Kick-off: foldable pocket camera quadcopter

An importer of leisure electronics wants a camera quadcopter that folds up and goes into a pocket like a phone. He supplies two large retail chains, which reopen his price every spring. He expects to sell 100,000 a year. We aim at 18 dollars ex works for the craft in the first year, and 3% less in each year after that.

What he asks for:

- Folded, no more than 160 x 80 x 17 mm over everything that sticks out, with nothing to take off first. It opens and stows by hand, without tools.
- No more than 80 g ready to fly.
- A 3.7 V supply, 16 W in hover, and 0.09 h (about 5.4 minutes) of hover on a charge.
- Spare batteries are changed by hand. They charge on his existing USB lead, which takes a keyed two-way BT2.0 plug.
- A live forward picture on a phone, which also steers the craft, at 20 m in the open.
- All rotors can be stopped at once, from the phone and on the craft. If the link drops, it lands by itself.
- It must not switch on in a pocket among keys.
- The pilot must be able to tell nose from tail at dusk.

It flies indoors and in calm air. Buyers are beginners of 14 and up. They will fly it into walls and furniture and land it hard, and one such knock shouldn't break an arm.

We have our own tool room, moulding, presses, pad printing, ultrasonic welding, a board assembly line and final assembly. Regular suppliers cover die castings, turned parts, springs, wire harnesses, film and foam converting, rubber, fasteners, packaging, small motors and cells.

**Design reasoning**

**What the pocket and the wall ask for**

I budget 75 g, or 0.74 N, so each rotor carries 0.18 N in hover. One rotor alone at full throttle gives up to 0.31 N. The worst load is a hard landing on one foot, for which I take 45 N, some 61 times the craft's weight. A hand may put 60 N mm on an arm's fold and 30 N mm on a twisting joint.

**A 20 mm motor in a 17 mm slab**

Flat brushless motors would fit upright, but each needs a three-phase driver. A brushed coreless motor needs one MOSFET and a diode. The price decides for the brushed one, 7 x 20 mm, driving its propeller directly.

Upright, that motor is taller than the whole folded craft may be, so it has to lie down before the arm goes in. One skewed hinge could turn and fold it in a single movement. Halfway, though, the arm would rise or dip 1 mm for every 2 mm outward: 11.7 / 2 = 6 mm where it passes the body's side, so it would cut through the roof or the belly. So each arm gets two joints. The motor pod first twists 90° about the arm, then the arm swings 90° into the open side of the body.

The body is 145 x 70 x 14.5 mm, with 12.45 mm inside for a pod 11.4 mm across its snap tabs. The hinges stand at x = ±23.3 and y = ±63.5. A stowed hub ends 11.6 mm outboard of its arm's axis, at 34.9 of the 35 mm half-width.

**Two propellers on one side**

The rotors sit 40.2 mm from their hinges. A 55 mm propeller then clears the body's side by 1 mm in plan. Stowed, the two hubs of a side are 46.6 mm apart, so the blades overlap by 8.4 mm. Smaller propellers would avoid that but cost lift. Instead the front arms fold to 92°, which puts their blades about 2 mm deeper at the overlap. The price is an order: front arms close first and open last. A fingertip slides each pod out through a 12 x 21 mm window in the belly, so nobody has to pull on a blade.

**The fold: a ring on a post**

The arm's ring turns on a 4 mm post between the shells. Thrust runs parallel to this axis, so the detent doesn't have to hold it. In flight the post sees 0.31 N x 40.2 mm = 12.5 N mm of tilt over some 10 mm of bearing. A hard landing makes that 45 x 40.2 = 1,810 N mm, or some 180 N at each end of the post. On its 3.2 x 0.6 mm spigot that is 94 MPa, and ABS bears only about 40. So the post needs a seat some 2 mm deep, and perhaps a metal core against bending, which have to be worked out and tested before release.

A finger moulded into the lower shell, 2.8 mm thick and 19 mm long, drops into two notches in the ring. That saves a spring and its fitting. On the ring it presses with an estimated 4.3 N. Through 40° flanks with light friction that gives 4.3 x 1.6 x 4.2 mm = 29 N mm, and with the post's friction I expect 30 to 50, about 1 N at the pod. The notches lie a little past the stops, so the finger holds the arm against them. ABS creeps under such a lasting preload, so how much of it remains has to be worked out and tested.

A knock toward the waist overcomes the detent, and the arm gives way until the upright pod meets the belly's edge. In the other direction the arm bears on its stop.

**The twist: a tooth and a spring**

The pod's sleeve carries a tooth that seats in one of two notches in the inner arm. A 4.4 mm spindle, pinned into the pod, is pulled inward by a spring: 0.65 N/mm x 5.8 mm = 3.8 N. The tooth seats on its flanks, with 0.2 mm between the end faces, so there is no slack. The rotor's axis crosses the arm's, so thrust doesn't twist the joint. Greased, it should let go at 15 to 25 N mm, to be tested. A lug limits the turn to 90°, so the leads can't wind up.

At 45 N on the foot the spindle bends with 45 x 14.9 = 670 N mm. On about 6.2 mm³ beside its lead groove that is 110 MPa. Glass-filled nylon holds only about 100 when moist, so the spindle is 6082-T6 aluminium, which holds about 250. The edges of its groove, still sharp in the model, have to be rounded, so that they don't cut the leads. The inner arm sees 45 x 36 = 1,620 N mm beside its ring, on 31 mm³: 52 MPa, near the yield of PC-ABS, so the arm is glass-filled nylon.

**Lift, current and the cell**

Hover at 16 W for 0.09 h takes 1.44 Wh. A 350 mAh cell holds 1.3 Wh, so I take 500 mAh, which holds 1.85 Wh. At 20C it gives 10 A. Four motors at 2.3 A draw 9.2 A before the radio, so the controller reads each motor's current and holds the total to 10 A. It also cuts a blocked motor.

At full throttle a motor makes 2.3 A x 0.6 N mm/A = 1.4 N mm, above its lasting 1.2, so full throttle is for short climbs. Hover takes an estimated 1.5 A in the winding, or 0.9 N mm; as the supply is pulsed, the cell gives less.

The stowed pods reach within 6 mm of the centreline at y = ±23. That leaves the middle for the cell, lying crosswise near the centre of lift, and the nose for the electronics. One long board won't fit there, so a 33 x 30 mm flight board and a 26 x 25 mm Wi-Fi board lie one above the other.

The cell lies loose in a 37.4 x 26 mm room, on a foam pad on the hinged lid. It tips out when the lid opens, with its BT2.0 plug beside it.

**Switch, lamps and camera**

The button lies 0.3 mm below the rim, so a flat object can't press it, though a key's tip could. So the controller switches the craft on only when a short press and then a long one come while it lies level, as it doesn't in a walker's pocket. When he sits down, though, it may. Any single press stops the rotors, as the phone does. Two white headlights and a red tail lamp show the heading. The tail lamp shines backward through the tail wall and stands 1 mm out of it. With one colour all round, or a tail lamp that shines upward, nose and tail would be easy to mix up at dusk. The fixed camera sits between the headlights.

**Leads through two joints**

Each motor's pair of leads runs up the pod, along the spindle's groove and out beside the hinge post, then hangs in a loop with at least 12 mm of slack. Slotted ribs under the roof hold most of the leads. Motors have two-way plugs and lamps three-way ones, so a lamp can't go on a motor's socket. The 31 mm antenna, a quarter wave, lies across the tail, far from boards and cell. The tail lamp's leads cross some 5 mm below it, at a right angle.

**Moulds for 100,000 a year**

At this volume the rigid plastic pieces are injection moulded:

- Shells, lid and bezel are ABS, with 0.55° of draft and 3° or more where mould halves shut on each other. The nose and tail walls therefore end in leaning edges. Slides make the windows in both.
- Pods and foot caps are PC-ABS and inner arms glass-filled nylon, with slides for their bores.
- Lenses and button are polycarbonate.
- Propellers are polypropylene, which bends when it strikes.

One pod serves all four corners. Of the mouldings, only the inner arms and the propellers come in two hands, and a small pip marks the pairs that belong together. Film and foam are die-cut. The twist springs are wound and the spindles turned and milled to our drawing. Motors, cell, camera, plugs, switch, lamps, pins and screws are bought.

**Loaded through the open belly**

Each motor's plug is passed through the empty sleeve, and the foot cap snaps on. The leads then go through arm and spring and into the spindle's groove, and the pin joins spindle and pod.

The upper shell lies on its back and takes lenses, lamps, camera, button, arms, boards and lid. The lower shell closes it with six screws, four of them in the hinge posts. Film and propellers come last.

Propellers pull off by hand. A motor's plug can't pass the fitted spindle, so a dead motor means changing the whole arm: six screws out, and the Wi-Fi board off its tape to reach the plug.

**Check against the brief**

- Folded size: 146 x 70 x 14.5 mm with the tail lamp, of 160 x 80 x 17, so met without rotor guards and open with them. Nothing comes off, but the blades must first be turned in line with the arms.
- Opening by hand: no tools needed; the detents' feel is to be tested.
- Mass: 75 g by a sum of the pieces, 2.4 g of it for the stronger arms and spindles. That is under 80 without guards; to be weighed.
- 3.7 V: met, by a single lithium-polymer cell of 3.7 V.
- 16 W in hover: 4.9 A x 3.31 V at the loaded cell = 16.2 W, so missed by 0.2 W on paper; to be tested. About 1 g has to be saved.
- 0.09 h: 4.9 A x 0.09 h = 0.44 of 0.5 Ah; to be tested.
- Battery change: by hand, with a nail on the lid's latch, whose force is to be tested. Charging plug: met, as the cell's lead ends in the keyed two-way BT2.0 plug.
- Picture and control at 20 m: to be tested.
- Stops, and landing on a lost link: provided for; to be tested.
- Pocket: a flat object can't press the button. A key's tip could, but it would have to press short and then long with the craft level. As that can happen in a sitter's pocket, this is missed until the craft also has a guard over the button or a contact that senses the open arms; neither is in the model yet.
- Heading at dusk: two white lamps shine forward and a red one backward; to be tested, also from the side.
- Knocks and hard landings: missed on paper, as at 45 N on one foot the hinge post's spigot sees 94 MPa where ABS bears about 40; to be tested once its seat is deeper. The inner arm sees 52 of about 100 MPa and the spindle 110 of about 250. A blow against an arm's stop may still break it, so the force there, on the ends of the 1 mm nose and tail walls, has to be worked out too.
- Price: neither the 18 dollars nor the 3% less in each later year is costed; both need a sum from suppliers' quotes before release. Brushed motors, the shared pod and the moulded detents serve it; the four metal spindles work against it.

Besides the hinge posts, the main weak spot is lift. At 75 g I estimate 1.5 times the weight on a full cell and about 1.4 at half charge, so it climbs gently. The folding order has to be learnt, and the blades have no guards. They can cut a finger or hurt an eye, so each rotor needs a guard that folds away with its arm. How it stows within 160 x 80 x 17 mm has to be worked out.

**Bare blades**

The guards aren't yet in the model that follows, and for safety they hold up its release. The 80 g limit leaves them 80 - 75 = 5 g, but hover would then take about 16.2 x (80 / 75)^1.5 = 17.8 W. Even without them it takes 0.2 W too much. So whatever the guards add, and about 1 g more, must be saved elsewhere, and lift and hover time worked out again.

design.py (build123d, millimetres) builds the pieces and their assembly, and ends with product, the parts list, where each made piece names the folder of its shop programs. Its other words: bodies: what moves as one, the first standing still; joins: how the copies of a body hold; joints: a tree, each at 0 in the pose drawn; stops: copies that meet at the end of a range; followers: pushed along until they touch; springs: their two ends; cables: drawn only; order: each copy with the way it comes from, and how far; show: about six seconds of the product at work; limbs: a latch, tab or flap that bends as part of its piece; yearly: how many are made in a year; spec: the ratings, loads, sizes and flows of such a product; drives: what moves each axis; balances: it walks, flies, swims or balances. Part 1 of 2:

FILE: design.py
"""Folding pocket camera quadcopter. The nose points to -y; left and right are as seen from in front of it."""
from math import atan, cos, pi, radians, sin, tan

from build123d import *


DRAFT = 0.55
LEAN = tan(radians(DRAFT))
SHUT_OFF = 3                                # the draft where a mould's halves shut on each other
WALL = 0.9
PLAY = 0.2                                  # on the diameter of moulded running fits
UP, FORWARD = (Align.CENTER, Align.CENTER, Align.MIN), (Align.CENTER, Align.MIN)
CORNERS = [(sx, sy) for sx in (1, -1) for sy in (1, -1)]

# Body
BODY_W, BODY_L, BODY_H, CORNER_R, EDGE_R = 70, 145, 14.5, 5, 0.6
WAIST_W, WAIST_FLAT, WAIST_ANGLE, WAIST_R = 58, 18, 42, 5
BELLY = 10
TOP, MIDDLE = BELLY + BODY_H, BELLY + BODY_H / 2
RIM, FOIL_SEAT, FOIL_T = 2, 0.15, 0.05
DECK = TOP - FOIL_SEAT
FLOOR_T = 1
CEILING, FLOOR = DECK - WALL, BELLY + FLOOR_T
END_WALL, SEAM = 1, 0.15
RIB, ROOT_R = 1.2, 0.3                      # inner walls at their roots, and the rounding there
GRILLE_X, GRILLE_Y, GRILLE_W, GRILLE_L = 23.8, -39.8, 5, 33.5
GRILLE_SLOTS, GRILLE_PITCH, GRILLE_SLOT = 15, 2.2, 1.1
VENT_X, VENT_Y, VENT_W, VENT_L = 4.2, 16.5, 4.2, 16.5
BUTTON_Y, BUTTON_D, BUTTON_TRAVEL = -40.5, 10, 0.25
BUTTON_SUNK = 0.3                           # under the rim, so that nothing flat in a pocket presses it
BUTTON_SLACK = 0.3                          # over the flange, so that tolerances can't hold the switch down
LENS_X, LENS_W, LENS_H, LENS_WALL = 16.6, 16.2, 6, 1
BEZEL_D, BEZEL_HOLE, BEZEL_SUNK = 6.2, 2, 0.4
TAIL_LED = (0, 69.35)                       # it shines backward; its flange bears there on two pads, clear of the antenna
LED_D, LED_FLANGE, LED_L, LED_LEADS, LED_PITCH = 3, 1, 5.2, 4, 2.54      # T-1 lamp

# Axes
ROTOR_X, ARM_Y, ARM_Z = 63.5, 63.5, 17.4
HINGE_X = 23.3                              # the folded hubs end flush with the side
REACH = ROTOR_X - HINGE_X
TWIST = 90
FOLD = {-1: 92, 1: 90}                      # front and rear: the front propeller stows 1 clear behind the rear one

# Inner arm, from its hinge
ARM_D, ROOT_D, SWELL_FROM, SWELL_TO, JOINT = 6.6, 7.8, 11.5, 20, 25.3
POST_D, RING_D, EYE_D, END_PLAY = 4, 8.4, 6.8, 0.1
SPIGOT_D, SPIGOT_H, SPIGOT_PLAY = 3.2, 0.6, 0.04                         # each post is piloted in its cup of the lower shell
EYE_Z, FORK_H, FORK_END = 21.4, 5.4, 3.6
DETENT_TOP, DETENT_DEPTH, DETENT_ANGLE = 13.2, 0.6, 80                   # greased; lets go at 30 to 50 N mm
DETENT_AT = (-2, 93)                                                     # the notches lie past the stops, so the finger presses the arm on them
FINGER_T, FINGER_L, FINGER_SLOT, FINGER_PRELOAD = 2.8, 19, 1.2, 0.35     # 2 N in a notch and 4.3 N on the ring
FINGER_ROOT, FINGER_LEAD, FINGER_LEAD_H = 6, 1.2, 1.3                    # the nose's lead-in is greased, and opens wider than the ring
JOINT_GAP = 0.2                                                          # between the end faces: the tooth seats on its flanks alone
TOOTH_L, TOOTH_TIP, TOOTH_FLANK = 1, 0.6, 55                             # flanks from the axis; greased, it lets go at 15 to 25 N mm
NOTCH_W, NOTCH_L = 1.4, 1.7                                              # the relief at the bottom of each notch
LUG_L, LUG_ANGLE, SLOT_L = 2.6, 40, 2.9
ARROW_X, ARROW_W, ARROW_L, ARROW_H = 18, 3, 2.4, 0.15
PIP_D, PIP_H, PIP_X, PIP_R = 1.4, 0.3, 16, 8                             # pips under arm B and propeller B show that they belong together
SPINDLE_D, HEAD_D, HEAD_T = 4.4, 5.5, 1
GROOVE_W, GROOVE_DROP, KEY_L, KEY_Z = 1.6, 1.25, 3.5, 1.5                # the leads' groove, and the flat that clocks it in the pod
SHOULDER = 15
SPRING_D, SPRING_WIRE, SPRING_COILS, SPRING_L, SPRING_FREE = 5.5, 0.45, 5, 5.2, 11      # 3.8 N as fitted; solid before the lug leaves its slot

# Pod, from the rotor's axis
POD_D, POD_LOW_D, POD_H, POD_HOLE = 10, 9.7, 24, 5.5
FOOT_D, FOOT_H, POD_SEAM = 8.6, 1.2, 13.1
SLEEVE_END, BLEND_R = JOINT - REACH, 0.8
CROSS_SLOTS, CROSS_W, CROSS_H = (17.7, 21.4), 5.2, 1.5
TALL_W, TALL_TOP = 3.2, 8.7
RIB_END, RIB_W = 6.3, 3.9
CHANNEL_W, CHANNEL_FLOOR, CHANNEL_TOP = 1.8, 2, ARM_Z + 1.2              # the motor's plug passes on edge into the sleeve
PIN_X, PIN_DROP, PIN_D, PIN_L, PAD_D, PAD_W = -6.6, 0.4, 1.2, 6, 3.7, 6.9
TAB_W, TAB_T, TAB_ROOT, TAB_TOP, TAB_SEAT, TAB_RAMP = 5.2, 1.15, 10.2, 16.6, 4.5, 1.6
BARB_W, BARB_TOP, BARB_H = 1.9, 15.2, 0.45
TONGUE_W, RIB_WALL, SOLE = 5.8, 0.95, 1.2
MOTOR_D, MOTOR_L, MOTOR_Z, SHAFT_D, SHAFT_OUT = 7, 20, 3, 1, 5         # coreless motor 0720
GRIP = 0.05                                                              # interference of the propeller's bore and the plugs
SEAT_L, CRUSH_D, CRUSH_ANGLE, CRUSH = 4, 0.8, 35, 0.1                    # four tapered ribs grip each end of the motor

# Propeller: radius, chord, thickness and sweep of each section
PROP_D, PROP_PITCH, PROP_STEEPEST, BLADE_EDGE, CAMBER = 55, 20, 30, 0.5, 0.05
HUB_D, HUB_Z, HUB_H, BLADE_Z = 3.6, 24, 5, 27
BLADE = [(1.2, 2.4, 1.3, 0), (4, 3.8, 1.1, 0), (8, 6.4, 0.95, -0.3), (12, 7.4, 0.9, -0.5), (16, 7.2, 0.85, -0.5),
         (20, 6.4, 0.8, -0.4), (23.5, 5.3, 0.8, -0.3), (26, 4, 0.75, -0.3), (PROP_D / 2, 2, 0.7, -0.4)]

# Inside. The cell lies amidships, which brings the centre of mass within 4 of the rotors' centre
POCKET_X, POCKET_Y, POCKET_END = 17.9, 31.1, 52                          # middles of the inner walls
DUCT_X = {-1: 3.4, 1: 4.8}                                               # front and rear
BAY_X, BAY_FRONT, BAY_REAR = 22.8, -14, 13.5                             # the battery bay's inner faces
WAIST_SCREW_X, WAIST_BOSS_Z = 26, 17.9
SCREW_D, SCREW_HEAD, PILOT_D, BOSS_D, CUP_D = 1.4, 3, 1.1, 3.2, 4.8      # thread-forming screws
SHELL_SCREW, BOARD_SCREW = 5, 4
HINGE_SEAT = BELLY + 1.3 + WALL
LOW_WALL, BAY_WALL = 15.5, 18.2                                          # cooling air and leads pass over the middle walls
BELLY_PITCH, BELLY_SLOT, BELLY_SLOT_L = 4, 1.8, 7                        # cooling slots under the boards, in rows between cross ribs
BELLY_SLOTS, BELLY_ROWS, BELLY_ROW_PITCH, BELLY_RIB_H = 7, 3, 9.5, 1.5
THUMB_X, THUMB_W, THUMB_L = 17, 12, 21                                   # through this window a fingertip slides the stowed pod out
BOARD_T, BOARD_R = 0.8, 1.5
FLIGHT_W, FLIGHT_L, FLIGHT_Y, FLIGHT_Z = 33, 30, -46.7, 19.1
FLIGHT_SCREW_X, FLIGHT_HOLE = 13.5, 1.6
WIFI_W, WIFI_L, WIFI_Y = 26, 25, -47
TAPE_W, TAPE_L, TAPE_T, TAPE_Y, PAD_R = 15, 12, 2, -49, 1
WIFI_Z = FLIGHT_Z - TAPE_T
BARO_AT, BARO_FOAM, BARO_FOAM_T = (0, -58.5), 5, 3.5
SWITCH_W, SWITCH_H, PLUNGER_D, SWITCH_TOP = 5.1, 1.2, 2, 1.5             # tact switch TS-1187A
CAMERA_W, CAMERA_BASE, BARREL_D, BARREL_L = 8, 2.2, 5, 2.4
CELL_W, CELL_L, CELL_T = 25, 36, 7.5                                     # pouch cell 752535, lying across
CELL_ROOM_W, CELL_ROOM_L = CELL_W + 1, CELL_L + 1.4                      # it lies loose, and tips out of the open bay
CELL_PAD_W, CELL_PAD_L, CELL_PAD_T = 14, 20, 3                           # on the lid: squeezed by a third, it holds the cell and lets it swell
CELL_TOP = FLOOR + CELL_PAD_T * 2 / 3 + CELL_T
GUIDE_X, GUIDE_LEAD = BAY_X - PLAY - RIB - 0.1, 0.6                      # inner faces of the bay's end guides, and all guides' lead-in
CELL_X, CELL_Y = CELL_ROOM_L / 2 - GUIDE_X, BAY_REAR - CELL_ROOM_W / 2
FRONT_GUIDE_Y, FRONT_GUIDE_Z = BAY_REAR - CELL_ROOM_W - RIB / 2, 14      # the bay's wall backs it in a crash
PARTITION_X, PARTITION_Z = CELL_ROOM_L - GUIDE_X + RIB / 2, FLOOR + 0.6  # the mated battery plug lies loose beyond it
SOCKET_W, SOCKET_L, SOCKET_H, BATTERY_PITCH = 6.8, 9, 3.6, 2
PLUG_W, PLUG_H, PLUG_IN, PLUG_GRIP = 5.4, 2.2, 5.5, 5
PAIR_L, SOCKET_X, SOCKET_Z = SOCKET_L + PLUG_GRIP, GUIDE_X - PLAY - SOCKET_H / 2, FLOOR + 0.05 + SOCKET_W / 2
LID_PIN_Y, LID_PIN_D, LID_PIN_L, LID_HEEL, LID_OPEN = -11.35, 2.4, 1.5, 1.3, 100
LID_W, LID_END, LID_PIN_Z = 2 * (BAY_X - PLAY), BAY_REAR - SEAM, FLOOR + 0.05 + LID_PIN_D / 2
HEEL_L, HEEL_T, NAIL_W = 4, 1.35, 4.2
RAIL_TOP = LID_PIN_Z + LID_PIN_D / 2 + 0.2
LATCH_W, LATCH_T, LATCH_KNEE, LATCH_BEND, LATCH_BARB, LATCH_OPEN = 7.2, 1.5, 19.5, 2, 0.7, 5.5      # a nail frees it with 3 N
LATCH_NEAR, LATCH_FAR = BAY_REAR + 0.4, BAY_REAR + 6.2

# Leads lie in slotted ribs of the upper shell, which pinch their insulation
MOTOR_WIRE, THIN_WIRE, BATTERY_WIRE, COAX = 0.7, 0.6, 1.2, 1.1           # 28, 30 and 22 AWG, and the antenna's cable
PINCH, CLIP_LEAD, CLIP_W, CLIP_DEPTH = 0.1, 0.3, 3.6, 1.3
ROOF_Z, BATTERY_Z = CEILING - 0.7, CELL_TOP + 0.85                       # the leads' levels over the cell
MOTOR_LANE, THIN_LANE = 5.1, 2.8
LANES = [(-MOTOR_LANE, 2 * MOTOR_WIRE, MOTOR_WIRE), (-THIN_LANE, COAX, COAX), (THIN_LANE, 2 * THIN_WIRE, THIN_WIRE), (MOTOR_LANE, 2 * MOTOR_WIRE, MOTOR_WIRE)]    # x, width, height
COMB_W, COMB_Y = 14, (BAY_REAR - RIB / 2, 44)
NOSE_CLIP_Y = -63
ANTENNA_Y, ANTENNA_CLIPS, ANTENNA_L = 68.5, (-12, 12), 31                # a quarter wave across the tail, far from boards and cell

# Low top-entry connectors, Molex Pico-EZmate, under the two boards: x, y and the way the leads leave, from +x
WAY_PITCH, HEADER_RIM, HEADER_L, HEADER_H, HEADER_FLOOR, CRIMP_L, CRIMP_H = 1.2, 0.9, 4.5, 1.45, 0.45, 3.7, 1.15
MOTOR_SOCKETS = {(sx, sy): (sx * 7.8, -58.4, -90) if sy < 0 else (sx * 12.6, -35.1, 90 + 90 * sx) for sx, sy in CORNERS}
LAMP_SOCKETS = [(11, -52.4, 0), (-11, -52.4, 180), (2.6, -39.5, 90)]     # right, left, tail
MOTOR_WAYS, LAMP_WAYS = 2, 3                                             # a lamp's plug, with its middle way empty, is too wide for a motor's socket
LAMP_PITCH = (LAMP_WAYS - 1) * WAY_PITCH
LINK_SOCKET, LINK_WAYS = (7.2, WIFI_Y, 0), 5
ANTENNA_SOCKET = (-8.6, -37.6)                                           # U.FL
# The battery lead and the serial lead are soldered into the flight board (plus first) before it is fitted
BATTERY_PADS = [(s * 1.3, FLIGHT_Y + FLIGHT_L / 2 - 1.8) for s in (1, -1)]
LINK_PADS = [(FLIGHT_W / 2 - 1.3, WIFI_Y + (n - LINK_WAYS // 2) * 1.6) for n in range(LINK_WAYS)]

HINGES = [(sx * HINGE_X, sy * ARM_Y) for sx, sy in CORNERS]
WAIST_SCREWS = [(sx * WAIST_SCREW_X, 0) for sx in (1, -1)]
FLIGHT_SCREWS = [(sx * FLIGHT_SCREW_X, BUTTON_Y) for sx in (1, -1)]
OPENING_Y = ARM_Y + ROOT_D / 2 + 0.02       # the ends of the nose and tail walls stop the open arms


def opening_y(z):
    """Where the nose and tail walls end at height z."""
    return OPENING_Y + (ARM_Z - z) * tan(radians(SHUT_OFF))     # the mould's parting steps down along this edge, so it leans


def outline_corners(inset=0):
    """The body's plan as corners (x, y, radius)."""
    x, y, waist = BODY_W / 2 - inset, BODY_L / 2 - inset, WAIST_W / 2 - inset
    flat = WAIST_FLAT / 2 + inset * tan(radians(WAIST_ANGLE / 2))
    mouth = flat + (x - waist) / tan(radians(WAIST_ANGLE))
    quarter = [(waist, flat, WAIST_R + inset), (x, mouth, WAIST_R - inset), (x, y, CORNER_R - inset)]
    half = quarter + [(-u, v, r) for u, v, r in reversed(quarter)]
    return half + [(-u, -v, r) for u, v, r in half]


def outline(inset=0):
    corners = outline_corners(inset)
    with BuildSketch() as plan:
        Polygon(*[(x, y) for x, y, _ in corners], align=None)
        for x, y, radius in corners:
            fillet(plan.vertices().sort_by_distance((x, y, 0))[0], radius)
    return plan.sketch


def level(z):
    return Plane.XY.offset(z)


def roots(builder, z, way):
    """The edges at which walls and bosses rise (way 1) or hang (way -1) from the plate's face at z."""
    plate = builder.faces().filter_by(Plane.XY).filter_by_position(Axis.Z, z - 0.01, z + 0.01).sort_by(SortBy.AREA)[-1]
    rising = builder.faces().filter_by(lambda face: way * (face.center().Z - z) > 0.5).edges()
    return [edge for edge in plate.edges() if edge in rising]


def sector(middle, angle, radius):
    """Corners of a fan about the arm's axis, on Plane.YZ; angles count from the top toward -y."""
    rays = [radians(middle + angle * k / 4) for k in range(-2, 3)]
    return [(0, 0), *[(-radius * sin(a), radius * cos(a)) for a in rays]]


def clip_slot(width, floor, tip):
    """Corners (across, z) of the slot for leads that are so wide together; it flares at the rib's tip."""
    half = width * (1 - PINCH) / 2
    side = [(half + CLIP_LEAD, tip), (half + (floor - tip) * LEAN, tip + CLIP_LEAD), (half, floor)]
    return side + [(-u, z) for u, z in reversed(side)]


def make_upper_shell():
    socket_level = FLIGHT_Z - HEADER_FLOOR - CRIMP_H / 2
    motor_clips = [(MOTOR_SOCKETS[sx, -1][0], NOSE_CLIP_Y) for sx in (1, -1)]
    front_guides = [(s * (COMB_W / 2 + 5), FRONT_GUIDE_Y) for s in (1, -1)]
    end_guides = [(-GUIDE_X - RIB / 2, CELL_Y + s * 6) for s in (1, -1)]
    plug_guides = [(GUIDE_X + RIB / 2, s * 4.5) for s in (1, -1)]
    keepers = [(s * (BAY_X + LID_PIN_L / 2), LID_PIN_Y) for s in (1, -1)]
    with BuildPart() as shell:
        extrude(level(BELLY) * outline(), BODY_H, taper=DRAFT)
        fillet(shell.faces().sort_by(Axis.Z)[-1].edges(), EDGE_R)
        extrude(level(DECK) * outline(RIM), FOIL_SEAT, mode=Mode.SUBTRACT)
        with BuildSketch(level(BELLY)):
            RectangleRounded(BODY_W - 2 * END_WALL, BODY_L - 2 * END_WALL, CORNER_R - END_WALL)
        extrude(amount=CEILING - BELLY, taper=DRAFT, mode=Mode.SUBTRACT)
        # Both sides are open for the arms
        with BuildSketch(Plane.YZ):
            Polygon(*[(s * opening_y(z), z) for s, z in ((-1, BELLY), (1, BELLY), (1, CEILING), (-1, CEILING))], align=None)
        extrude(amount=BODY_W, both=True, mode=Mode.SUBTRACT)
        # Hinge posts and screw bosses
        for places, d, end in ((HINGES, POST_D + 0.1, HINGE_SEAT + SPIGOT_H + END_PLAY), (WAIST_SCREWS, BOSS_D, WAIST_BOSS_Z), (FLIGHT_SCREWS, BOSS_D, FLIGHT_Z + BOARD_T)):
            with BuildSketch(level(CEILING)):
                with Locations(*places):
                    Circle(d / 2)
            extrude(amount=end - CEILING, taper=DRAFT)
        with Locations(*[(x, y, HINGE_SEAT) for x, y in HINGES]):
            Cylinder(SPIGOT_D / 2, SPIGOT_H + END_PLAY, align=UP)
        chamfer(shell.edges().filter_by(GeomType.CIRCLE).filter_by_position(Axis.Z, HINGE_SEAT - 0.01, HINGE_SEAT + 0.01), 0.3)
        for places, end, depth in ((HINGES, HINGE_SEAT, SHELL_SCREW), (WAIST_SCREWS, WAIST_BOSS_Z, CEILING - WAIST_BOSS_Z), (FLIGHT_SCREWS, FLIGHT_Z + BOARD_T, BOARD_SCREW - 0.25)):
            with Locations(*[(x, y, end) for x, y in places]):
                Cylinder(PILOT_D / 2, depth, align=UP, mode=Mode.SUBTRACT)
        with BuildSketch(level(DECK)):
            with Locations(*HINGES):
                Circle(POST_D / 2 - WALL)
        extrude(amount=HINGE_SEAT + SHELL_SCREW + WALL - DECK, taper=DRAFT, mode=Mode.SUBTRACT)
        # Ribs that hang from the top
        for places, size, end in (
                ([(x, FLIGHT_Y - FLIGHT_L / 2) for x, _ in motor_clips], (RIB, 2.2), FLIGHT_Z + BOARD_T),                            # rests for the flight board
                ([(CELL_X + s * 12, CELL_Y) for s in (1, -1)], (RIB, 12), CELL_TOP),                                                 # the cell's back rests
                (front_guides, (11, RIB), FRONT_GUIDE_Z),
                (end_guides, (RIB, 5), RAIL_TOP),                                                                                    # the lid shuts on these
                (plug_guides, (RIB, 2), RAIL_TOP),
                ([(PARTITION_X, 0)], (RIB, PAIR_L + 2 * (PLAY + RIB)), PARTITION_Z),
                ([(PARTITION_X + RIB, 0)], (3 * RIB, RIB), SOCKET_Z + SOCKET_W / 2 + PLAY),                                          # the battery plug's rest
                ([(PARTITION_X + RIB / 2 + 0.2, s * (PAIR_L / 2 + PLAY + RIB / 2)) for s in (1, -1)], (RIB, RIB), PARTITION_Z),      # and its end stops
                (keepers, (RIB + 0.1, LID_PIN_D + PLAY), LID_PIN_Z + LID_PIN_D / 4),                                                 # keepers of the lid's pins
                ([(0, FRONT_GUIDE_Y)], (COMB_W, RIB), BATTERY_Z - CLIP_DEPTH),                                                       # combs and clips for the leads
                ([(0, y) for y in COMB_Y], (COMB_W, RIB), ROOF_Z - CLIP_DEPTH),
                (motor_clips, (CLIP_W, RIB), socket_level - CLIP_DEPTH),
                ([(x, ANTENNA_Y) for x in ANTENNA_CLIPS], (RIB, CLIP_W - 0.4), ROOF_Z - CLIP_DEPTH)):
            with BuildSketch(level(CEILING)):
                with Locations(*places):
                    Rectangle(*size)
            extrude(amount=end - CEILING, taper=DRAFT)
        fillet(roots(shell, CEILING, -1), ROOT_R)
        # Lead-ins on the guides, and the cradles in which the lid's pins lie while the shells are closed
        for corner in (*[(x, y + RIB / 2, FRONT_GUIDE_Z) for x, y in front_guides], *[(x + RIB / 2, y, RAIL_TOP) for x, y in end_guides], (PARTITION_X - RIB / 2, 0, PARTITION_Z)):
            chamfer(min(shell.edges(), key=lambda edge: (edge.center() - corner).length), GUIDE_LEAD)
        with Locations(*[(x, y, LID_PIN_Z) for x, y in keepers]):
            Cylinder((LID_PIN_D + PLAY) / 2, LID_PIN_L, rotation=(0, 90, 0), mode=Mode.SUBTRACT)
        # Slots for the leads
        slots = [(x, FRONT_GUIDE_Y, 0, width, ROOF_Z + high / 2, BATTERY_Z) for x, width, high in LANES]
        slots += [(0, FRONT_GUIDE_Y, 0, 2 * BATTERY_WIRE, BATTERY_Z + BATTERY_WIRE / 2, BATTERY_Z)]
        slots += [(x, y, 0, width, ROOF_Z + high / 2, ROOF_Z) for y in COMB_Y for x, width, high in LANES]
        slots += [(x, y, 0, 2 * MOTOR_WIRE, socket_level + MOTOR_WIRE / 2, socket_level) for x, y in motor_clips]
        slots += [(x, ANTENNA_Y, 90, COAX, ROOF_Z + COAX / 2, ROOF_Z) for x in ANTENNA_CLIPS]
        with BuildPart(mode=Mode.SUBTRACT):
            for x, y, turn, width, floor, lowest in slots:
                with BuildSketch(Plane(Pos(x, y) * Rot(0, 0, turn) * Rot(90, 0, 0))):
                    Polygon(*clip_slot(width, floor, lowest - CLIP_DEPTH), align=None)
                extrude(amount=RIB / 2 + ROOT_R, both=True)
        # Two pads behind the nose clock the bezel's square flange, and with it the camera
        with Locations(*[(s * (BEZEL_W / 2 - 1 - RIB / 2), END_WALL - BODY_L / 2, MIDDLE + BEZEL_W / 2 + 0.01) for s in (1, -1)]):
            Box(RIB, BEZEL_WALL + 0.2, CEILING - MIDDLE - BEZEL_W / 2, align=(Align.CENTER, Align.MIN, Align.MIN))
        # Two pads on the tail wall seat the tail light's flange
        with BuildSketch(level(CEILING + 0.1)):
            with Locations(*[(TAIL_LED[0] + s * (LED_D + RIB + 0.1) / 2, TAIL_LED[1]) for s in (1, -1)]):
                Rectangle(RIB, (BODY_L - END_WALL) / 2 - TAIL_LED[1], align=FORWARD)
        extrude(amount=MIDDLE - LED_D / 2 - CEILING - 0.1, taper=DRAFT)
        # Button, grilles and vent
        with BuildSketch(level(CEILING)):
            with Locations((0, BUTTON_Y)):
                Circle((BUTTON_D + PLAY) / 2)
            with Locations((GRILLE_X, GRILLE_Y), (-GRILLE_X, GRILLE_Y)):
                with GridLocations(0, GRILLE_PITCH, 1, GRILLE_SLOTS):
                    Rectangle(GRILLE_W - 1, GRILLE_SLOT)
            with Locations((VENT_X, VENT_Y)):
                with GridLocations(0, VENT_L / 2, 1, 2):
                    RectangleRounded(VENT_W - 1, VENT_L / 2 - 1.2, 0.5)
        extrude(amount=TOP - CEILING, mode=Mode.SUBTRACT)
        extrude(nose_windows(), 2 * END_WALL, dir=(0, 1, 0), mode=Mode.SUBTRACT)
        with Locations((TAIL_LED[0], BODY_L / 2, MIDDLE)):
            Cylinder(LED_D / 2 + 0.03, 3 * END_WALL, rotation=(90, 0, 0), mode=Mode.SUBTRACT)
    return shell.part


def nose_windows():
    with BuildSketch() as windows:
        with Locations((LENS_X, MIDDLE), (-LENS_X, MIDDLE)):
            SlotOverall(LENS_W + 0.1, LENS_H + 0.1)
        with Locations((0, MIDDLE)):
            Circle(BEZEL_D / 2 + 0.05)
    return Plane.XZ.offset(BODY_L / 2) * windows.sketch


def make_lower_shell():
    face = HINGE_X + RING_D / 2 + 0.1
    tip = ARM_Y + 1.2
    root = ARM_Y - FINGER_L
    with BuildPart() as shell:
        with BuildSketch(level(BELLY)):
            add(outline())
            Rectangle(BODY_W, 2 * (opening_y(FLOOR) - SEAM), mode=Mode.INTERSECT)
            add(outline(END_WALL + SEAM))
        extrude(amount=FLOOR_T)
        # Walls of the arm pockets, the two wire ducts and the battery bay, and the stops for the folded arms
        half = RIB / 2
        walls = []
        for sx, sy in CORNERS:
            bay, duct = BAY_REAR if sy > 0 else -BAY_FRONT, DUCT_X[sy]
            stop_y = root - FINGER_ROOT / 2
            stop = HINGE_X - ARM_D / 2 - (ARM_Y - stop_y + half) * tan(radians(FOLD[sy] - 90)) + (ARM_Z - FLOOR) * LEAN - 0.02
            spans = [(POCKET_X - half, POCKET_X + half, POCKET_Y - half, POCKET_END, CEILING), (duct, POCKET_X, POCKET_Y - half, POCKET_Y + half, LOW_WALL),
                     (duct - half, duct + half, bay + half, POCKET_Y + half, LOW_WALL), (duct - half, BAY_X + half, bay, bay + RIB, BAY_WALL),
                     (POCKET_X, stop, stop_y - half, stop_y + half, BAY_WALL)]
            walls += [(sx * x0, sx * x1, sy * y0, sy * y1, top) for x0, x1, y0, y1, top in spans]
        slot = (LID_PIN_D + PLAY) / 2
        for y0, y1 in ((BAY_FRONT - RIB, LID_PIN_Y - slot), (LID_PIN_Y + slot, BAY_REAR + RIB)):
            walls += [(s * BAY_X, s * (BAY_X + RIB + 0.1), y0, y1, CEILING) for s in (1, -1)]
        for x0, x1, y0, y1, top in walls:
            with BuildSketch(level(FLOOR)):
                with Locations(((x0 + x1) / 2, (y0 + y1) / 2)):
                    Rectangle(abs(x1 - x0), abs(y1 - y0))
            extrude(amount=top - FLOOR, taper=DRAFT)
        fillet(roots(shell, FLOOR, 1), ROOT_R)
        # Detent fingers, cut free from the floor on three sides and drawn unbent, so that they press into the notches
        inner, outer = HINGE_X + CUP_D / 2 + 0.2, face + FINGER_T + FINGER_SLOT
        with BuildSketch(level(BELLY)):
            with Locations(*[(sx * (inner + outer) / 2, sy * (root + tip + FINGER_SLOT) / 2) for sx, sy in CORNERS]):
                RectangleRounded(outer - inner, tip + FINGER_SLOT - root, 0.4)
        extrude(amount=FLOOR_T, mode=Mode.SUBTRACT)
        nose = DETENT_DEPTH + 0.1 + FINGER_PRELOAD
        flank = nose * tan(radians(DETENT_ANGLE / 2)) + 0.15
        finger = [(face, root - FINGER_ROOT), (face + FINGER_T, root - FINGER_ROOT), (face + FINGER_T, tip), (face, tip), (face, ARM_Y + flank),
                  (face - nose, ARM_Y + 0.15), (face - nose, ARM_Y - 0.15), (face, ARM_Y - flank)]
        for sx, sy in CORNERS:
            with BuildSketch(level(BELLY)):
                Polygon(*[(sx * x, sy * y) for x, y in finger[::sx * sy]], align=None)
            extrude(amount=DETENT_TOP - BELLY, taper=DRAFT)
        # A lead-in on each nose lets the ring push it aside as the shells close
        with Locations(*[(x, y, DETENT_TOP - FINGER_LEAD_H) for x, y in HINGES]):
            Cone(face - nose - HINGE_X, face - nose - HINGE_X + FINGER_LEAD, FINGER_LEAD_H, align=UP, mode=Mode.SUBTRACT)
        # Screw cups; those of the hinges take the posts' spigots
        for places, seat, rim in ((HINGES, HINGE_SEAT, SPIGOT_H), (WAIST_SCREWS, WAIST_BOSS_Z, 0)):
            with BuildSketch(level(FLOOR)):
                with Locations(*places):
                    Circle(CUP_D / 2)
            extrude(amount=seat + rim - FLOOR, taper=DRAFT)
            with BuildSketch(level(BELLY)):
                with Locations(*places):
                    Circle(SCREW_HEAD / 2)
            extrude(amount=seat - WALL - BELLY, taper=DRAFT, mode=Mode.SUBTRACT)
            with Locations(*[(x, y, seat) for x, y in places]):
                Hole(SCREW_D / 2 + 0.1, WALL)
        with Locations(*[(x, y, HINGE_SEAT) for x, y in HINGES]):
            Cylinder((SPIGOT_D + SPIGOT_PLAY) / 2, SPIGOT_H, align=UP, mode=Mode.SUBTRACT)
        # Two ribs tie each finger's root to the pocket's wall, and two cross the floor under the boards
        with BuildSketch(level(FLOOR)):
            with Locations(*[(sx * (POCKET_X + face + 1) / 2, sy * y) for sx, sy in CORNERS for y in (root - half - 0.1, root - FINGER_ROOT + half + 0.1)]):
                Rectangle(face + 1 - POCKET_X, RIB)
            with Locations((0, WIFI_Y)):
                with GridLocations(0, BELLY_ROW_PITCH, 1, BELLY_ROWS - 1):
                    Rectangle(2 * POCKET_X, RIB)
        extrude(amount=BELLY_RIB_H, taper=DRAFT)
        # Rests under the Wi-Fi board
        with BuildSketch(level(FLOOR)):
            with Locations(*[(s * 2.5 * BELLY_PITCH, WIFI_Y - WIFI_L / 2 - 0.3) for s in (1, -1)]):
                Rectangle(RIB, 2)
        extrude(amount=WIFI_Z - BOARD_T - 0.1 - FLOOR, taper=DRAFT)
        # Battery opening, the notch by which a nail reaches the latch, cooling slots and thumb windows
        with BuildSketch(level(BELLY)):
            with Locations((0, BAY_FRONT)):
                Rectangle(2 * BAY_X, BAY_REAR - BAY_FRONT, align=FORWARD)
                Rectangle(LATCH_W + 4 * SEAM, LATCH_FAR + SEAM - BAY_FRONT, align=FORWARD)
            with Locations((0, LATCH_FAR)):
                SlotOverall(2 * NAIL_W, NAIL_W, rotation=90)
            with Locations((0, WIFI_Y)):
                with GridLocations(BELLY_PITCH, BELLY_ROW_PITCH, BELLY_SLOTS, BELLY_ROWS):
                    SlotOverall(BELLY_SLOT_L, BELLY_SLOT, rotation=90)
            with Locations(*[(sx * THUMB_X, sy * (ARM_Y - REACH)) for sx, sy in CORNERS]):
                RectangleRounded(THUMB_L, THUMB_W, 3)
        extrude(amount=FLOOR_T + ROOT_R, mode=Mode.SUBTRACT)
    return shell.part


def make_lid():
    """It swings down on two pins, and its U-shaped latch clicks over the floor's edge."""
    heel, middle, barb = LID_PIN_Y - LID_HEEL, (LATCH_NEAR + LATCH_FAR) / 2, LATCH_FAR + SEAM + LATCH_BARB
    outer, inner = LATCH_BEND, LATCH_BEND - LATCH_T
    with BuildPart() as lid:
        with BuildSketch(level(BELLY)):
            with Locations((0, heel)):
                Rectangle(LID_W, LID_END - heel, align=FORWARD)
                Rectangle(LATCH_W - 0.4, LATCH_NEAR + LATCH_T / 2 - heel, align=FORWARD)
        extrude(amount=FLOOR_T, taper=DRAFT)
        with BuildSketch(level(BELLY)):     # the heel is thicker where it meets its stop
            with Locations((0, heel)):
                Rectangle(LID_W, HEEL_L, align=FORWARD)
        extrude(amount=HEEL_T, taper=DRAFT)
        # Side rails with the pins
        with BuildSketch(level(BELLY)):
            with Locations(*[(s * (LID_W - RIB) / 2, heel) for s in (1, -1)]):
                Rectangle(RIB, LID_END - 0.5 - heel, align=FORWARD)
        extrude(amount=RAIL_TOP - BELLY, taper=DRAFT)
        with Locations(*[(s * (LID_W + LID_PIN_L - RIB / 2) / 2, LID_PIN_Y, LID_PIN_Z) for s in (1, -1)]):
            Cylinder(LID_PIN_D / 2, LID_PIN_L + RIB / 2, rotation=(0, 90, 0))
        with BuildPart(mode=Mode.PRIVATE) as latch:
            with BuildSketch(Plane.YZ):
                with BuildLine():
                    Polyline((middle + outer, LATCH_KNEE), (LATCH_FAR, FLOOR + 2), (barb, FLOOR + 0.55), (barb, FLOOR + 0.05), (LATCH_FAR, FLOOR + 0.05), (LATCH_FAR, BELLY),
                             (LATCH_FAR - LATCH_T, BELLY), (middle + inner, LATCH_KNEE))
                    CenterArc((middle, LATCH_KNEE), inner, 0, 180)
                    Polyline((middle - inner, LATCH_KNEE), (LATCH_NEAR + LATCH_T, BELLY), (LATCH_NEAR, BELLY), (middle - outer, LATCH_KNEE))
                    CenterArc((middle, LATCH_KNEE), outer, 0, 180)
                make_face()
            extrude(amount=LATCH_W / 2, both=True)
            with BuildSketch(level(BELLY)):
                with Locations((0, middle)):
                    Rectangle(LATCH_W, 2 * (LATCH_FAR - LATCH_NEAR))
            extrude(amount=BODY_H, taper=DRAFT, mode=Mode.INTERSECT)
        add(latch.part)
    return lid.part


FOIL_INSET = RIM + 0.1
FOIL_WINDOWS = [(GRILLE_X, GRILLE_Y, GRILLE_W, GRILLE_L), (-GRILLE_X, GRILLE_Y, GRILLE_W, GRILLE_L), (VENT_X, VENT_Y, VENT_W, VENT_L)]
FOIL_HOLE, FOIL_R = BUTTON_D + 0.8, 0.5


def make_foil():
    with BuildPart() as foil:
        with BuildSketch():
            add(outline(FOIL_INSET))
            for x, y, w, l in FOIL_WINDOWS:
                with Locations((x, y)):
                    RectangleRounded(w, l, FOIL_R, mode=Mode.SUBTRACT)
            with Locations((0, BUTTON_Y)):
                Circle(FOIL_HOLE / 2, mode=Mode.SUBTRACT)
        extrude(amount=FOIL_T)
    return foil.part


BUTTON_FLANGE = BUTTON_D + 2
BUTTON_Z = CEILING - BUTTON_SLACK
BUTTON_STEM = BUTTON_Z - FLIGHT_Z - BOARD_T - SWITCH_TOP


def make_button():
    """Its origin is on the flange, which keeps it under the shell."""
    r, top = BUTTON_D / 2, TOP - BUTTON_SUNK - BUTTON_Z
    with BuildPart() as button:
        with BuildSketch(Plane.XZ):
            with BuildLine():
                Polyline((r, top - 0.2), (r, 0), (BUTTON_FLANGE / 2, 0), (BUTTON_FLANGE / 2, -LENS_WALL), (r - LENS_WALL, -LENS_WALL), (r - LENS_WALL - 0.1, top - 1.3),
                         (PLUNGER_D / 2 + 0.1, top - 1.1), (PLUNGER_D / 2, -BUTTON_STEM), (0, -BUTTON_STEM), (0, top))
                TangentArc((0, top), (r, top - 0.2), tangent=(1, 0))
            make_face()
        revolve(axis=Axis.Z)
    return button.part


LENS_COLLAR = LED_L - LED_FLANGE


def make_lens():
    """Its origin is on the flange, which bears inside the nose; z points out."""
    with BuildPart() as lens:
        with BuildSketch():
            SlotOverall(LENS_W, LENS_H)
        extrude(amount=END_WALL + 0.1)
        fillet(lens.faces().sort_by(Axis.Z)[-1].edges(), 0.3)
        with BuildSketch():                 # flange and the lamp's collar
            SlotOverall(LENS_W + 1.6, LENS_H + 1.6)
        extrude(amount=-LENS_WALL)
        with BuildSketch(level(-LENS_WALL)):
            SlotOverall(LENS_W - 2 * LENS_WALL, LENS_H - 2 * LENS_WALL)
        extrude(amount=LENS_WALL + 0.1, taper=3, mode=Mode.SUBTRACT)
        with BuildSketch(level(0.1)):
            Circle(LED_D / 2 + LENS_WALL + 0.1)
        extrude(amount=-LENS_COLLAR - 0.1, taper=DRAFT)
        with BuildSketch(level(-LENS_COLLAR)):
            Circle(LED_D / 2 + 0.06)
        extrude(amount=LENS_COLLAR + 0.1, taper=DRAFT, mode=Mode.SUBTRACT)
    return lens.part


BEZEL_BACK = END_WALL - BEZEL_SUNK - WALL - BARREL_L
BEZEL_WALL = 1.2
BEZEL_W = CAMERA_W + 0.1 + 2 * BEZEL_WALL


def make_bezel():
    """Its origin is on the flange, which bears inside the nose; z points out."""
    with BuildPart() as bezel:
        Cylinder(BEZEL_D / 2, END_WALL - BEZEL_SUNK, align=UP)
        with BuildSketch():                 # flange, collar and clocking lugs round the camera
            RectangleRounded(BEZEL_W, BEZEL_W, 1)
        extrude(amount=-BEZEL_WALL)
        with BuildSketch():
            Circle(BARREL_D / 2 + BEZEL_WALL + 0.1)
        extrude(amount=BEZEL_BACK, taper=DRAFT)
        with BuildSketch(level(-BEZEL_WALL)):
            with GridLocations(BEZEL_W - BEZEL_WALL, 0, 2, 1):
                Rectangle(BEZEL_WALL, 4)
        extrude(amount=BEZEL_BACK + BEZEL_WALL - 1.1)
        with Locations((0, 0, BEZEL_BACK)):
            Cylinder(BARREL_D / 2 + 0.04, BARREL_L, align=UP, mode=Mode.SUBTRACT)
        with Locations((0, 0, BEZEL_BACK + BARREL_L)):
            Cone(BEZEL_HOLE / 2 - 0.1, BEZEL_HOLE / 2 + 0.1, WALL, align=UP, mode=Mode.SUBTRACT)
    return bezel.part


def along_arm(x):
    return Plane.YZ.offset(x).shift_origin((x, 0, ARM_Z))


def fork_gap(hand, length=RING_D):
    """The room between the arm's two eyes, open to the back and to the inner side, for the leads."""
    with BuildPart(mode=Mode.PRIVATE) as gap:
        with BuildSketch(along_arm(FORK_END)):
            with Locations((hand * (RING_D - FORK_H) / 2, 0)):
                Rectangle(RING_D, FORK_H)
        extrude(amount=-length, taper=-DRAFT)
        with BuildSketch(along_arm(-FORK_END / 2)):
            Rectangle(RING_D + 1, FORK_H + 3 * FORK_END * LEAN)
        extrude(amount=1.5 * FORK_END - length, taper=-DRAFT)
    return gap.part


def arm_bores():
    """The spring's room, from the root, and the spindle's journal, from the outer end."""
    room, journal = (SPRING_D + PLAY) / 2, (SPINDLE_D + 0.1) / 2
    return (Solid.make_cone(room, room + (SHOULDER + RING_D) * LEAN, SHOULDER + RING_D, along_arm(SHOULDER).reverse()),
            Solid.make_cone(journal, journal + (JOINT + LUG_L - SHOULDER) * LEAN, JOINT + LUG_L - SHOULDER, along_arm(SHOULDER)))


def tooth_corners(x):
    """The tooth on a sleeve that ends at x; the arm's notches have the same flanks."""
    root = TOOTH_TIP / 2 + TOOTH_L * tan(radians(TOOTH_FLANK))
    return [(x + 0.5, -root), (x + 0.5, root), (x, root), (x - TOOTH_L, TOOTH_TIP / 2), (x - TOOTH_L, -TOOTH_TIP / 2), (x, -root)]


def inner_arm(hand):
    """The hinge is the z axis and the arm lies along x. Hand 1 folds toward +y and lets its pod's top turn to -y; hand -1 the other way."""
    low, high, end = FLOOR + PLAY, CEILING - END_PLAY, JOINT - JOINT_GAP
    with BuildPart() as arm:
        with BuildSketch(level(ARM_Z)):
            with BuildLine():
                Polyline((SWELL_FROM, ROOT_D / 2), (0, ROOT_D / 2), (0, 0), (end, 0), (end, ARM_D / 2), (SWELL_TO, ARM_D / 2))
                TangentArc((SWELL_FROM, ROOT_D / 2), (SWELL_TO, ARM_D / 2), tangent=(1, 0))
            make_face()
        revolve(axis=Axis((0, 0, ARM_Z), (1, 0, 0)))
        # Raised arrow: the way the pod turns
        with BuildPart(mode=Mode.PRIVATE) as arrow:
            with BuildSketch(level(ARM_Z + 1.5)):
                Polygon(*[(ARROW_X - ARROW_W / 2, hand * 0.3), (ARROW_X, hand * (0.3 - ARROW_L)), (ARROW_X + ARROW_W / 2, hand * 0.3)][::hand], align=None)
            extrude(amount=ROOT_D / 2)
            with Locations((ARROW_X, 0, ARM_Z)):
                Cone(ARM_D / 2 + 0.43 + ARROW_H, ARM_D / 2 + 0.03 + ARROW_H, ARROW_W + 0.6, rotation=(0, 90, 0), mode=Mode.INTERSECT)
        add(arrow.part)
        if hand < 0:
            with Locations((PIP_X, 0, ARM_Z - ROOT_D / 2 - PIP_H / 2)):
                Cone(PIP_D / 2 - 0.2, PIP_D / 2, WALL, align=UP)
        # Ring
        with BuildSketch(Plane.XZ):
            r = RING_D / 2
            Polygon((0, low), (r, low), (r, DETENT_TOP + PLAY), (r + 0.05, ARM_Z), (r, EYE_Z), (EYE_D / 2, EYE_Z), (EYE_D / 2 - 0.05, high), (0, high), align=None)
        revolve(axis=Axis.Z)
        with BuildSketch(Plane.XZ):
            seat, bore = HINGE_SEAT + SPIGOT_H + END_PLAY, POST_D / 2 + 0.06      # 0.12 to 0.15 over the drafted post
            Polygon((0, low), (CUP_D / 2 + 0.4, low), (CUP_D / 2 + 0.15, seat), (bore - 0.04, seat), (bore - 0.04, ARM_Z), (bore - 0.01, ARM_Z), (bore + 0.05, high - 0.3), (bore + 0.35, high), (0, high), align=None)
        revolve(axis=Axis.Z, mode=Mode.SUBTRACT)
        add(fork_gap(hand), mode=Mode.SUBTRACT)
        # Notches for the detent finger, open and folded
        with BuildSketch(level(low)):
            with PolarLocations(r - DETENT_DEPTH, 2, -hand * DETENT_AT[0], -2 * hand * (DETENT_AT[1] - DETENT_AT[0])):
                spread = tan(radians(DETENT_ANGLE / 2)) + 0.18
                Polygon((0, -0.18), (1, -spread), (1, spread), (0, 0.18), align=None)
        extrude(amount=DETENT_TOP + 0.1 - low, mode=Mode.SUBTRACT)
        # Stop lug, and the notches for the pod's tooth, upright and lying
        with BuildSketch(along_arm(end)):
            Circle(ARM_D / 2)
            Polygon(*sector(180 if hand > 0 else 180 - TWIST, LUG_ANGLE, ARM_D), align=None, mode=Mode.INTERSECT)
        extrude(amount=JOINT_GAP + LUG_L)
        for turn in (0, hand * TWIST):
            with BuildSketch(Plane(Pos(0, 0, ARM_Z) * Rot(turn, 0, 0))):
                Polygon(*tooth_corners(JOINT), align=None)
                with Locations((JOINT, 0)):
                    SlotOverall(2 * NOTCH_L, NOTCH_W)
            extrude(amount=ARM_D, mode=Mode.SUBTRACT)
        add(arm_bores(), mode=Mode.SUBTRACT)
    return arm.part


def make_inner_arm_a():
    return inner_arm(1)


def make_inner_arm_b():
    return inner_arm(-1)


SPINDLE_START = SHOULDER - SPRING_L - HEAD_T
SPINDLE_END = -MOTOR_D / 2 - WALL - 0.1     # from the rotor's axis
SPINDLE_L = REACH + SPINDLE_END - SPINDLE_START


def make_spindle():
    """Turned and milled from 6082-T6; the edges of its groove are drawn sharp and have to be rounded. It lies along x from its head; the motor's leads lie in its groove, under the pin. Its flat and its tip line the pin's holes up."""
    r = SPINDLE_D / 2
    with BuildPart() as spindle:
        with BuildSketch():
            Polygon((0, 0), (SPINDLE_L, 0), (SPINDLE_L, r - 0.3), (SPINDLE_L - 0.3, r), (HEAD_T, r), (HEAD_T, HEAD_D / 2), (0, HEAD_D / 2), align=None)
        revolve(axis=Axis.X)
        with BuildSketch(Plane.YZ):
            with Locations((0, -GROOVE_DROP)):
                RectangleRounded(GROOVE_W, HEAD_D, ROOT_R, align=(Align.CENTER, Align.MAX))
        extrude(amount=SPINDLE_L, mode=Mode.SUBTRACT)
        with BuildSketch(Plane.XZ):
            Polygon((SPINDLE_L - KEY_L - 1, r), (SPINDLE_L - KEY_L - 0.3, KEY_Z), (SPINDLE_L - 0.5, KEY_Z), (SPINDLE_L, KEY_Z - 0.3), (SPINDLE_L, r), align=None)
        extrude(amount=r, both=True, mode=Mode.SUBTRACT)
        add(spindle_hole(), mode=Mode.SUBTRACT)
    return spindle.part


def spindle_hole(beyond=0.1):
    """The pin's hole, with a lead-in on the side of +y, where the pin enters."""
    r, side = PIN_D / 2 + 0.02, SPINDLE_D / 2
    return Pos(REACH + PIN_X - SPINDLE_START, 0, -PIN_DROP) * Rot(-90, 0, 0) * turned((0, -side), (r, -side), (r, side - 0.6), (r + 0.2, side - 0.3), (r + 0.2, side + beyond), (0, side + beyond))


def make_twist_spring():
    with BuildPart() as spring:
        Cylinder(SPRING_D / 2, SPRING_L, align=UP)
        Cylinder(SPRING_D / 2 - SPRING_WIRE, SPRING_L, align=UP, mode=Mode.SUBTRACT)
    return spring.part


def pod_radius(z):
    return (POD_LOW_D + (POD_D - POD_LOW_D) * z / POD_H) / 2


def wire_rib():
    with BuildSketch(mode=Mode.PRIVATE) as rib:
        with Locations((-RIB_END, 0)):
            RectangleRounded(RIB_END, RIB_W, 1.4, align=(Align.MIN, Align.CENTER))
    return rib.sketch


def motor_room(seat, mouth, floor):
    """The motor's seat with its crush ribs, widening toward the mouth, with the leads' channel from the mouth to its floor."""
    way = 1 if mouth > seat else -1
    r = MOTOR_D / 2 + 0.04
    with BuildPart(mode=Mode.PRIVATE) as room:
        with BuildSketch(Plane.XZ):
            Polygon(*[(0, seat), (r, seat), (r + abs(mouth - seat) * LEAN, mouth), (0, mouth)][::way], align=None)
        revolve(axis=Axis.Z)
        with BuildSketch(level(seat)):
            for start in (CRUSH_ANGLE, -CRUSH_ANGLE):
                with PolarLocations((MOTOR_D - CRUSH + CRUSH_D) / 2, 2, start):
                    Circle(CRUSH_D / 2)
        extrude(amount=way * SEAT_L, taper=1, mode=Mode.SUBTRACT)
        with BuildSketch(level(mouth)):
            with Locations((RIB_WALL - RIB_END, 0)):
                RectangleRounded(RIB_END - RIB_WALL, CHANNEL_W, 0.5, align=(Align.MIN, Align.CENTER))
        extrude(amount=floor - mouth, taper=DRAFT)
    return room.part


def pod_rooms():
    """What is cored from below, and the sleeve's bore with its lead-in and the flat for the spindle."""
    length, r = SPINDLE_END - SLEEVE_END, SPINDLE_D / 2 + 0.03
    mouth = r + length * LEAN
    with BuildPart(mode=Mode.PRIVATE) as bore:
        with BuildSketch(level(ARM_Z)):
            Polygon((SLEEVE_END - TOOTH_L, 0), (SPINDLE_END, 0), (SPINDLE_END, r), (SLEEVE_END + 0.3, mouth), (SLEEVE_END, mouth + 0.2), (SLEEVE_END - TOOTH_L, mouth + 0.2), align=None)
        revolve(axis=Axis((0, 0, ARM_Z), (1, 0, 0)))
        with BuildSketch(Plane.XZ):
            flat = ARM_Z + KEY_Z + 0.03
            Polygon((SPINDLE_END, flat), (SPINDLE_END, flat + 1), (SPINDLE_END - KEY_L - 1, flat + 1), (SPINDLE_END - KEY_L, flat + KEY_L * LEAN), align=None)
        extrude(amount=SPINDLE_D, both=True, mode=Mode.SUBTRACT)
    return motor_room(MOTOR_Z + MOTOR_L, TAB_ROOT, CHANNEL_TOP), bore.part

def make_pod():
    """The rotor's axis is z, and the sleeve points to -x."""
    with BuildPart() as pod:
        with Locations((0, 0, TAB_ROOT + 0.1)):
            Cone(pod_radius(TAB_ROOT), pod_radius(POD_H), POD_H - TAB_ROOT - 0.1, align=UP)
        fillet(pod.faces().sort_by(Axis.Z)[-1].edges(), 0.4)
        with BuildSketch(along_arm(SLEEVE_END)):
            Circle(ARM_D / 2)
        extrude(amount=-SLEEVE_END)
        fillet(pod.edges().filter_by(GeomType.BSPLINE), BLEND_R)
        # Under the seam only two tongues go on, behind the cap's tabs
        with BuildSketch(level(TAB_ROOT)):
            Rectangle(2 * POD_D, 2 * POD_D)
            Rectangle(TONGUE_W, 2 * POD_D, mode=Mode.SUBTRACT)
            Rectangle(TONGUE_W, TONGUE_W)
        extrude(amount=POD_SEAM - TAB_ROOT, mode=Mode.SUBTRACT)
        extrude(level(POD_SEAM) * wire_rib(), ARM_Z - POD_SEAM)
        with Locations((PIN_X, 0, ARM_Z - PIN_DROP)):
            Cylinder(PAD_D / 2, PAD_W, rotation=(90, 0, 0))
        # Seats and barbs for the tabs
        for side in (1, -1):
            with Locations((0, side * (TAB_SEAT + 1), TAB_ROOT)):
                Box(TONGUE_W, 2, CROSS_SLOTS[0] - TAB_ROOT, align=UP, mode=Mode.SUBTRACT)
            with BuildSketch(Plane.YZ):
                barb = [(TAB_SEAT, POD_SEAM), (TAB_SEAT + 0.05 + BARB_H, BARB_TOP - 0.5), (TAB_SEAT + 0.05 + BARB_H, BARB_TOP), (TAB_SEAT, BARB_TOP)]
                Polygon(*[(side * y, z) for y, z in barb[::side]], align=None)
            extrude(amount=BARB_W / 2, both=True)
        # Detent tooth, and the slot in which the arm's lug travels
        with BuildPart(mode=Mode.PRIVATE) as tooth:
            with BuildSketch(level(ARM_Z)):
                Polygon(*tooth_corners(SLEEVE_END), align=None)
            extrude(amount=ARM_D)
            with BuildSketch(along_arm(SLEEVE_END)):
                Circle(ARM_D / 2)
            extrude(amount=-2 * TOOTH_L, mode=Mode.INTERSECT)
        add(tooth.part)
        with BuildSketch(along_arm(SLEEVE_END)):
            Polygon(*sector(180 - TWIST / 2, TWIST + LUG_ANGLE + 0.6, ARM_D), align=None)
        extrude(amount=SLOT_L, mode=Mode.SUBTRACT)
        add(pod_rooms(), mode=Mode.SUBTRACT)
        with Locations((0, 0, POD_H)):
            Hole(POD_HOLE / 2, POD_H - MOTOR_Z - MOTOR_L)
        # Cooling slots and the pin's hole
        with BuildSketch(Plane.XZ):
            with Locations(*[(0, z) for z in CROSS_SLOTS]):
                SlotOverall(CROSS_W, CROSS_H)
            with Locations((PIN_X, ARM_Z - PIN_DROP)):
                Circle((PIN_D - 0.01) / 2)
        extrude(amount=POD_D, both=True, mode=Mode.SUBTRACT)
        with Locations(Pos(PIN_X, PAD_W / 2, ARM_Z - PIN_DROP) * Rot(90, 0, 0)):
            Cone(PIN_D / 2 + 0.15, PIN_D / 2 - 0.05, 0.4, align=UP, mode=Mode.SUBTRACT)
    return pod.part


def cap_room():
    with BuildPart(mode=Mode.PRIVATE) as room:
        add(motor_room(MOTOR_Z, POD_SEAM, CHANNEL_FLOOR))
        with Locations((0, 0, SOLE)):
            Cylinder(MOTOR_D / 2 - 0.6, MOTOR_Z - SOLE, align=UP)
    return room.part


def make_foot_cap():
    inner = TAB_SEAT + 0.05
    with BuildPart() as cap:
        with BuildSketch(Plane.XZ):
            Polygon((0, 0), (FOOT_D / 2 - 0.3, 0), (FOOT_D / 2, 0.3), (FOOT_D / 2, FOOT_H - 0.3), (pod_radius(0), FOOT_H + 0.2), (pod_radius(POD_SEAM), POD_SEAM), (0, POD_SEAM), align=None)
        revolve(axis=Axis.Z)
        extrude(level(FOOT_H) * wire_rib(), POD_SEAM - FOOT_H)
        with Locations((0, 0, TAB_ROOT)):
            Box(TONGUE_W + 0.1, 2 * POD_D, POD_SEAM - TAB_ROOT, align=UP, mode=Mode.SUBTRACT)
            with GridLocations(0, 2 * TAB_SEAT, 1, 2):
                Box(POD_D, 2.4, POD_SEAM - TAB_ROOT, align=UP, mode=Mode.SUBTRACT)
        # Snap tabs
        for side in (1, -1):
            with BuildSketch(Plane.YZ):
                tab = [(inner - 1, TAB_ROOT - TAB_RAMP), (inner - 0.5, TAB_ROOT - TAB_RAMP), (inner + TAB_T, TAB_ROOT), (inner + TAB_T, TAB_TOP),
                       (inner + 0.2, TAB_TOP), (inner + (TAB_TOP - TAB_ROOT) * LEAN, TAB_TOP - 0.4), (inner, TAB_ROOT), (inner - 1, TAB_ROOT)]
                Polygon(*[(side * y, z) for y, z in tab[::side]], align=None)
            extrude(amount=TAB_W / 2, both=True)
        add(cap_room(), mode=Mode.SUBTRACT)
        # Windows for the barbs, and the tall cooling slots
        with BuildSketch(Plane.XZ):
            with Locations((0, TAB_ROOT)):
                Rectangle(BARB_W + PLAY, BARB_TOP + SEAM - TAB_ROOT, align=(Align.CENTER, Align.MIN))
            with Locations((0, SOLE)):
                Rectangle(TALL_W, TALL_TOP - TALL_W / 2 - SOLE, align=(Align.CENTER, Align.MIN))
            with Locations((0, TALL_TOP - TALL_W / 2)):
                Circle(TALL_W / 2)
        extrude(amount=POD_D, both=True, mode=Mode.SUBTRACT)
    return cap.part


def blade_line(r, chord, sweep, hand):
    """Trailing edge, middle and leading edge (y, z) of the blade at radius r."""
    angle = min(atan(PROP_PITCH / (2 * pi * r)), radians(PROP_STEEPEST))
    return [(hand * (sweep + k * chord / 2 * cos(angle)), BLADE_Z - HUB_Z + k * chord / 2 * sin(angle) + (k == 0) * CAMBER * chord) for k in (-1, 0, 1)]


HUB_BORE = MOTOR_Z + MOTOR_L + SHAFT_OUT - HUB_Z


def propeller(hand):
    """Hand 1 lifts when it turns anticlockwise, seen from above."""
    with BuildPart() as prop:
        for r, chord, thick, sweep in BLADE:
            line = blade_line(r, chord, sweep, hand)
            with BuildSketch(Plane.YZ.offset(r)):
                with BuildLine():
                    upper, lower = ([(y, z + s * t / 2) for (y, z), t in zip(line, (BLADE_EDGE, thick, BLADE_EDGE))] for s in (1, -1))
                    Spline(*upper)
                    Line(upper[-1], lower[-1])
                    Spline(*reversed(lower))
                    Line(lower[0], upper[0])
                make_face()
        blade = loft(mode=Mode.PRIVATE)
        Cylinder(HUB_D / 2, HUB_H, align=UP)
        fillet(prop.faces().sort_by(Axis.Z)[-1].edges(), 0.4)
        with PolarLocations(0, 2):
            add(blade)
        if hand < 0:
            _, (y, z), _ = blade_line(*next((r, chord, sweep) for r, chord, _, sweep in BLADE if r == PIP_R), hand)
            with Locations((PIP_R, y, z), (-PIP_R, -y, z)):
                Cone(PIP_D / 2 - 0.2, PIP_D / 2 - 0.1, 0.7 + PIP_H, align=(Align.CENTER, Align.CENTER, Align.MAX))
        with BuildSketch(Plane.XZ):
            bore = (SHAFT_D - GRIP) / 2
            Polygon((0, 0), (bore + 0.3, 0), (bore, 0.3), (bore, HUB_BORE), (0, HUB_BORE), align=None)
        revolve(axis=Axis.Z, mode=Mode.SUBTRACT)
    return prop.part


def make_propeller_a():
    return propeller(1)


def make_propeller_b():
    return propeller(-1)


def make_flight_board():
    with BuildPart() as board:
        with BuildSketch():
            RectangleRounded(FLIGHT_W, FLIGHT_L, BOARD_R)
            with Locations(*[(x, y - FLIGHT_Y) for x, y in FLIGHT_SCREWS]):
                Circle(FLIGHT_HOLE / 2, mode=Mode.SUBTRACT)
        extrude(amount=BOARD_T)
    return board.part


def make_wifi_board():
    with BuildPart() as board:
        with BuildSketch():
            RectangleRounded(WIFI_W, WIFI_L, BOARD_R)
        extrude(amount=BOARD_T)
    return board.part


def foam_pad(w, l, t):
    with BuildPart() as pad:
        with BuildSketch():
            RectangleRounded(w, l, PAD_R)
        extrude(amount=t)
    return pad.part


def make_board_tape():
    return foam_pad(TAPE_W, TAPE_L, TAPE_T)


def make_cell_pad():
    return foam_pad(CELL_PAD_L, CELL_PAD_W, CELL_PAD_T)


def make_barometer_foam():
    return foam_pad(BARO_FOAM, BARO_FOAM, BARO_FOAM_T)


# Bought parts

def turned(*corners):
    with BuildPart() as part:
        with BuildSketch(Plane.XZ):
            Polygon(*corners, align=None)
        revolve(axis=Axis.Z)
    return part.part


def make_motor():
    """Steel can with its end cap and the fixed magnet on the front bush."""
    r, bush = MOTOR_D / 2, SHAFT_D / 2 + 0.02
    return turned((0, 0), (r, 0), (r, MOTOR_L - 0.3), (r - 0.3, MOTOR_L), (1.2, MOTOR_L), (1.2, MOTOR_L + 0.4), (bush, MOTOR_L + 0.4), (bush, 5), (2.5, 5),
                  (2.5, MOTOR_L - 1), (r - 0.3, MOTOR_L - 1), (r - 0.3, 2), (0, 2))


def make_armature():
    """Shaft, commutator and self-supporting coil."""
    r, top = SHAFT_D / 2, MOTOR_L + SHAFT_OUT
    return turned((0, 2.05), (0.9, 2.05), (0.9, 3.9), (3.05, 3.9), (3.05, MOTOR_L - 2), (2.65, MOTOR_L - 2), (2.65, 4.95), (r, 4.95), (r, top - 0.15), (r - 0.15, top), (0, top))


def make_pin():
    r, bore = PIN_D / 2, PIN_D / 2 - 0.2
    return turned((bore, 0), (r - 0.1, 0), (r, 0.4), (r, PIN_L - 0.4), (r - 0.1, PIN_L), (bore, PIN_L))


def tapping_screw(length):
    r = SCREW_D / 2
    with BuildPart() as screw:
        add(turned((0, -length), (0.15, -length), (r, 1.1 - length), (r, 0), (1.35, 0), (1.35, 0.65), (0.95, 1.15), (0, 1.15)))
        with Locations((0, 0, 0.55)):
            Box(1.4, 0.35, 1, align=UP, mode=Mode.SUBTRACT)
            Box(0.35, 1.4, 1, align=UP, mode=Mode.SUBTRACT)
    return screw.part


def make_shell_screw():
    return tapping_screw(SHELL_SCREW)


def make_board_screw():
    return tapping_screw(BOARD_SCREW)
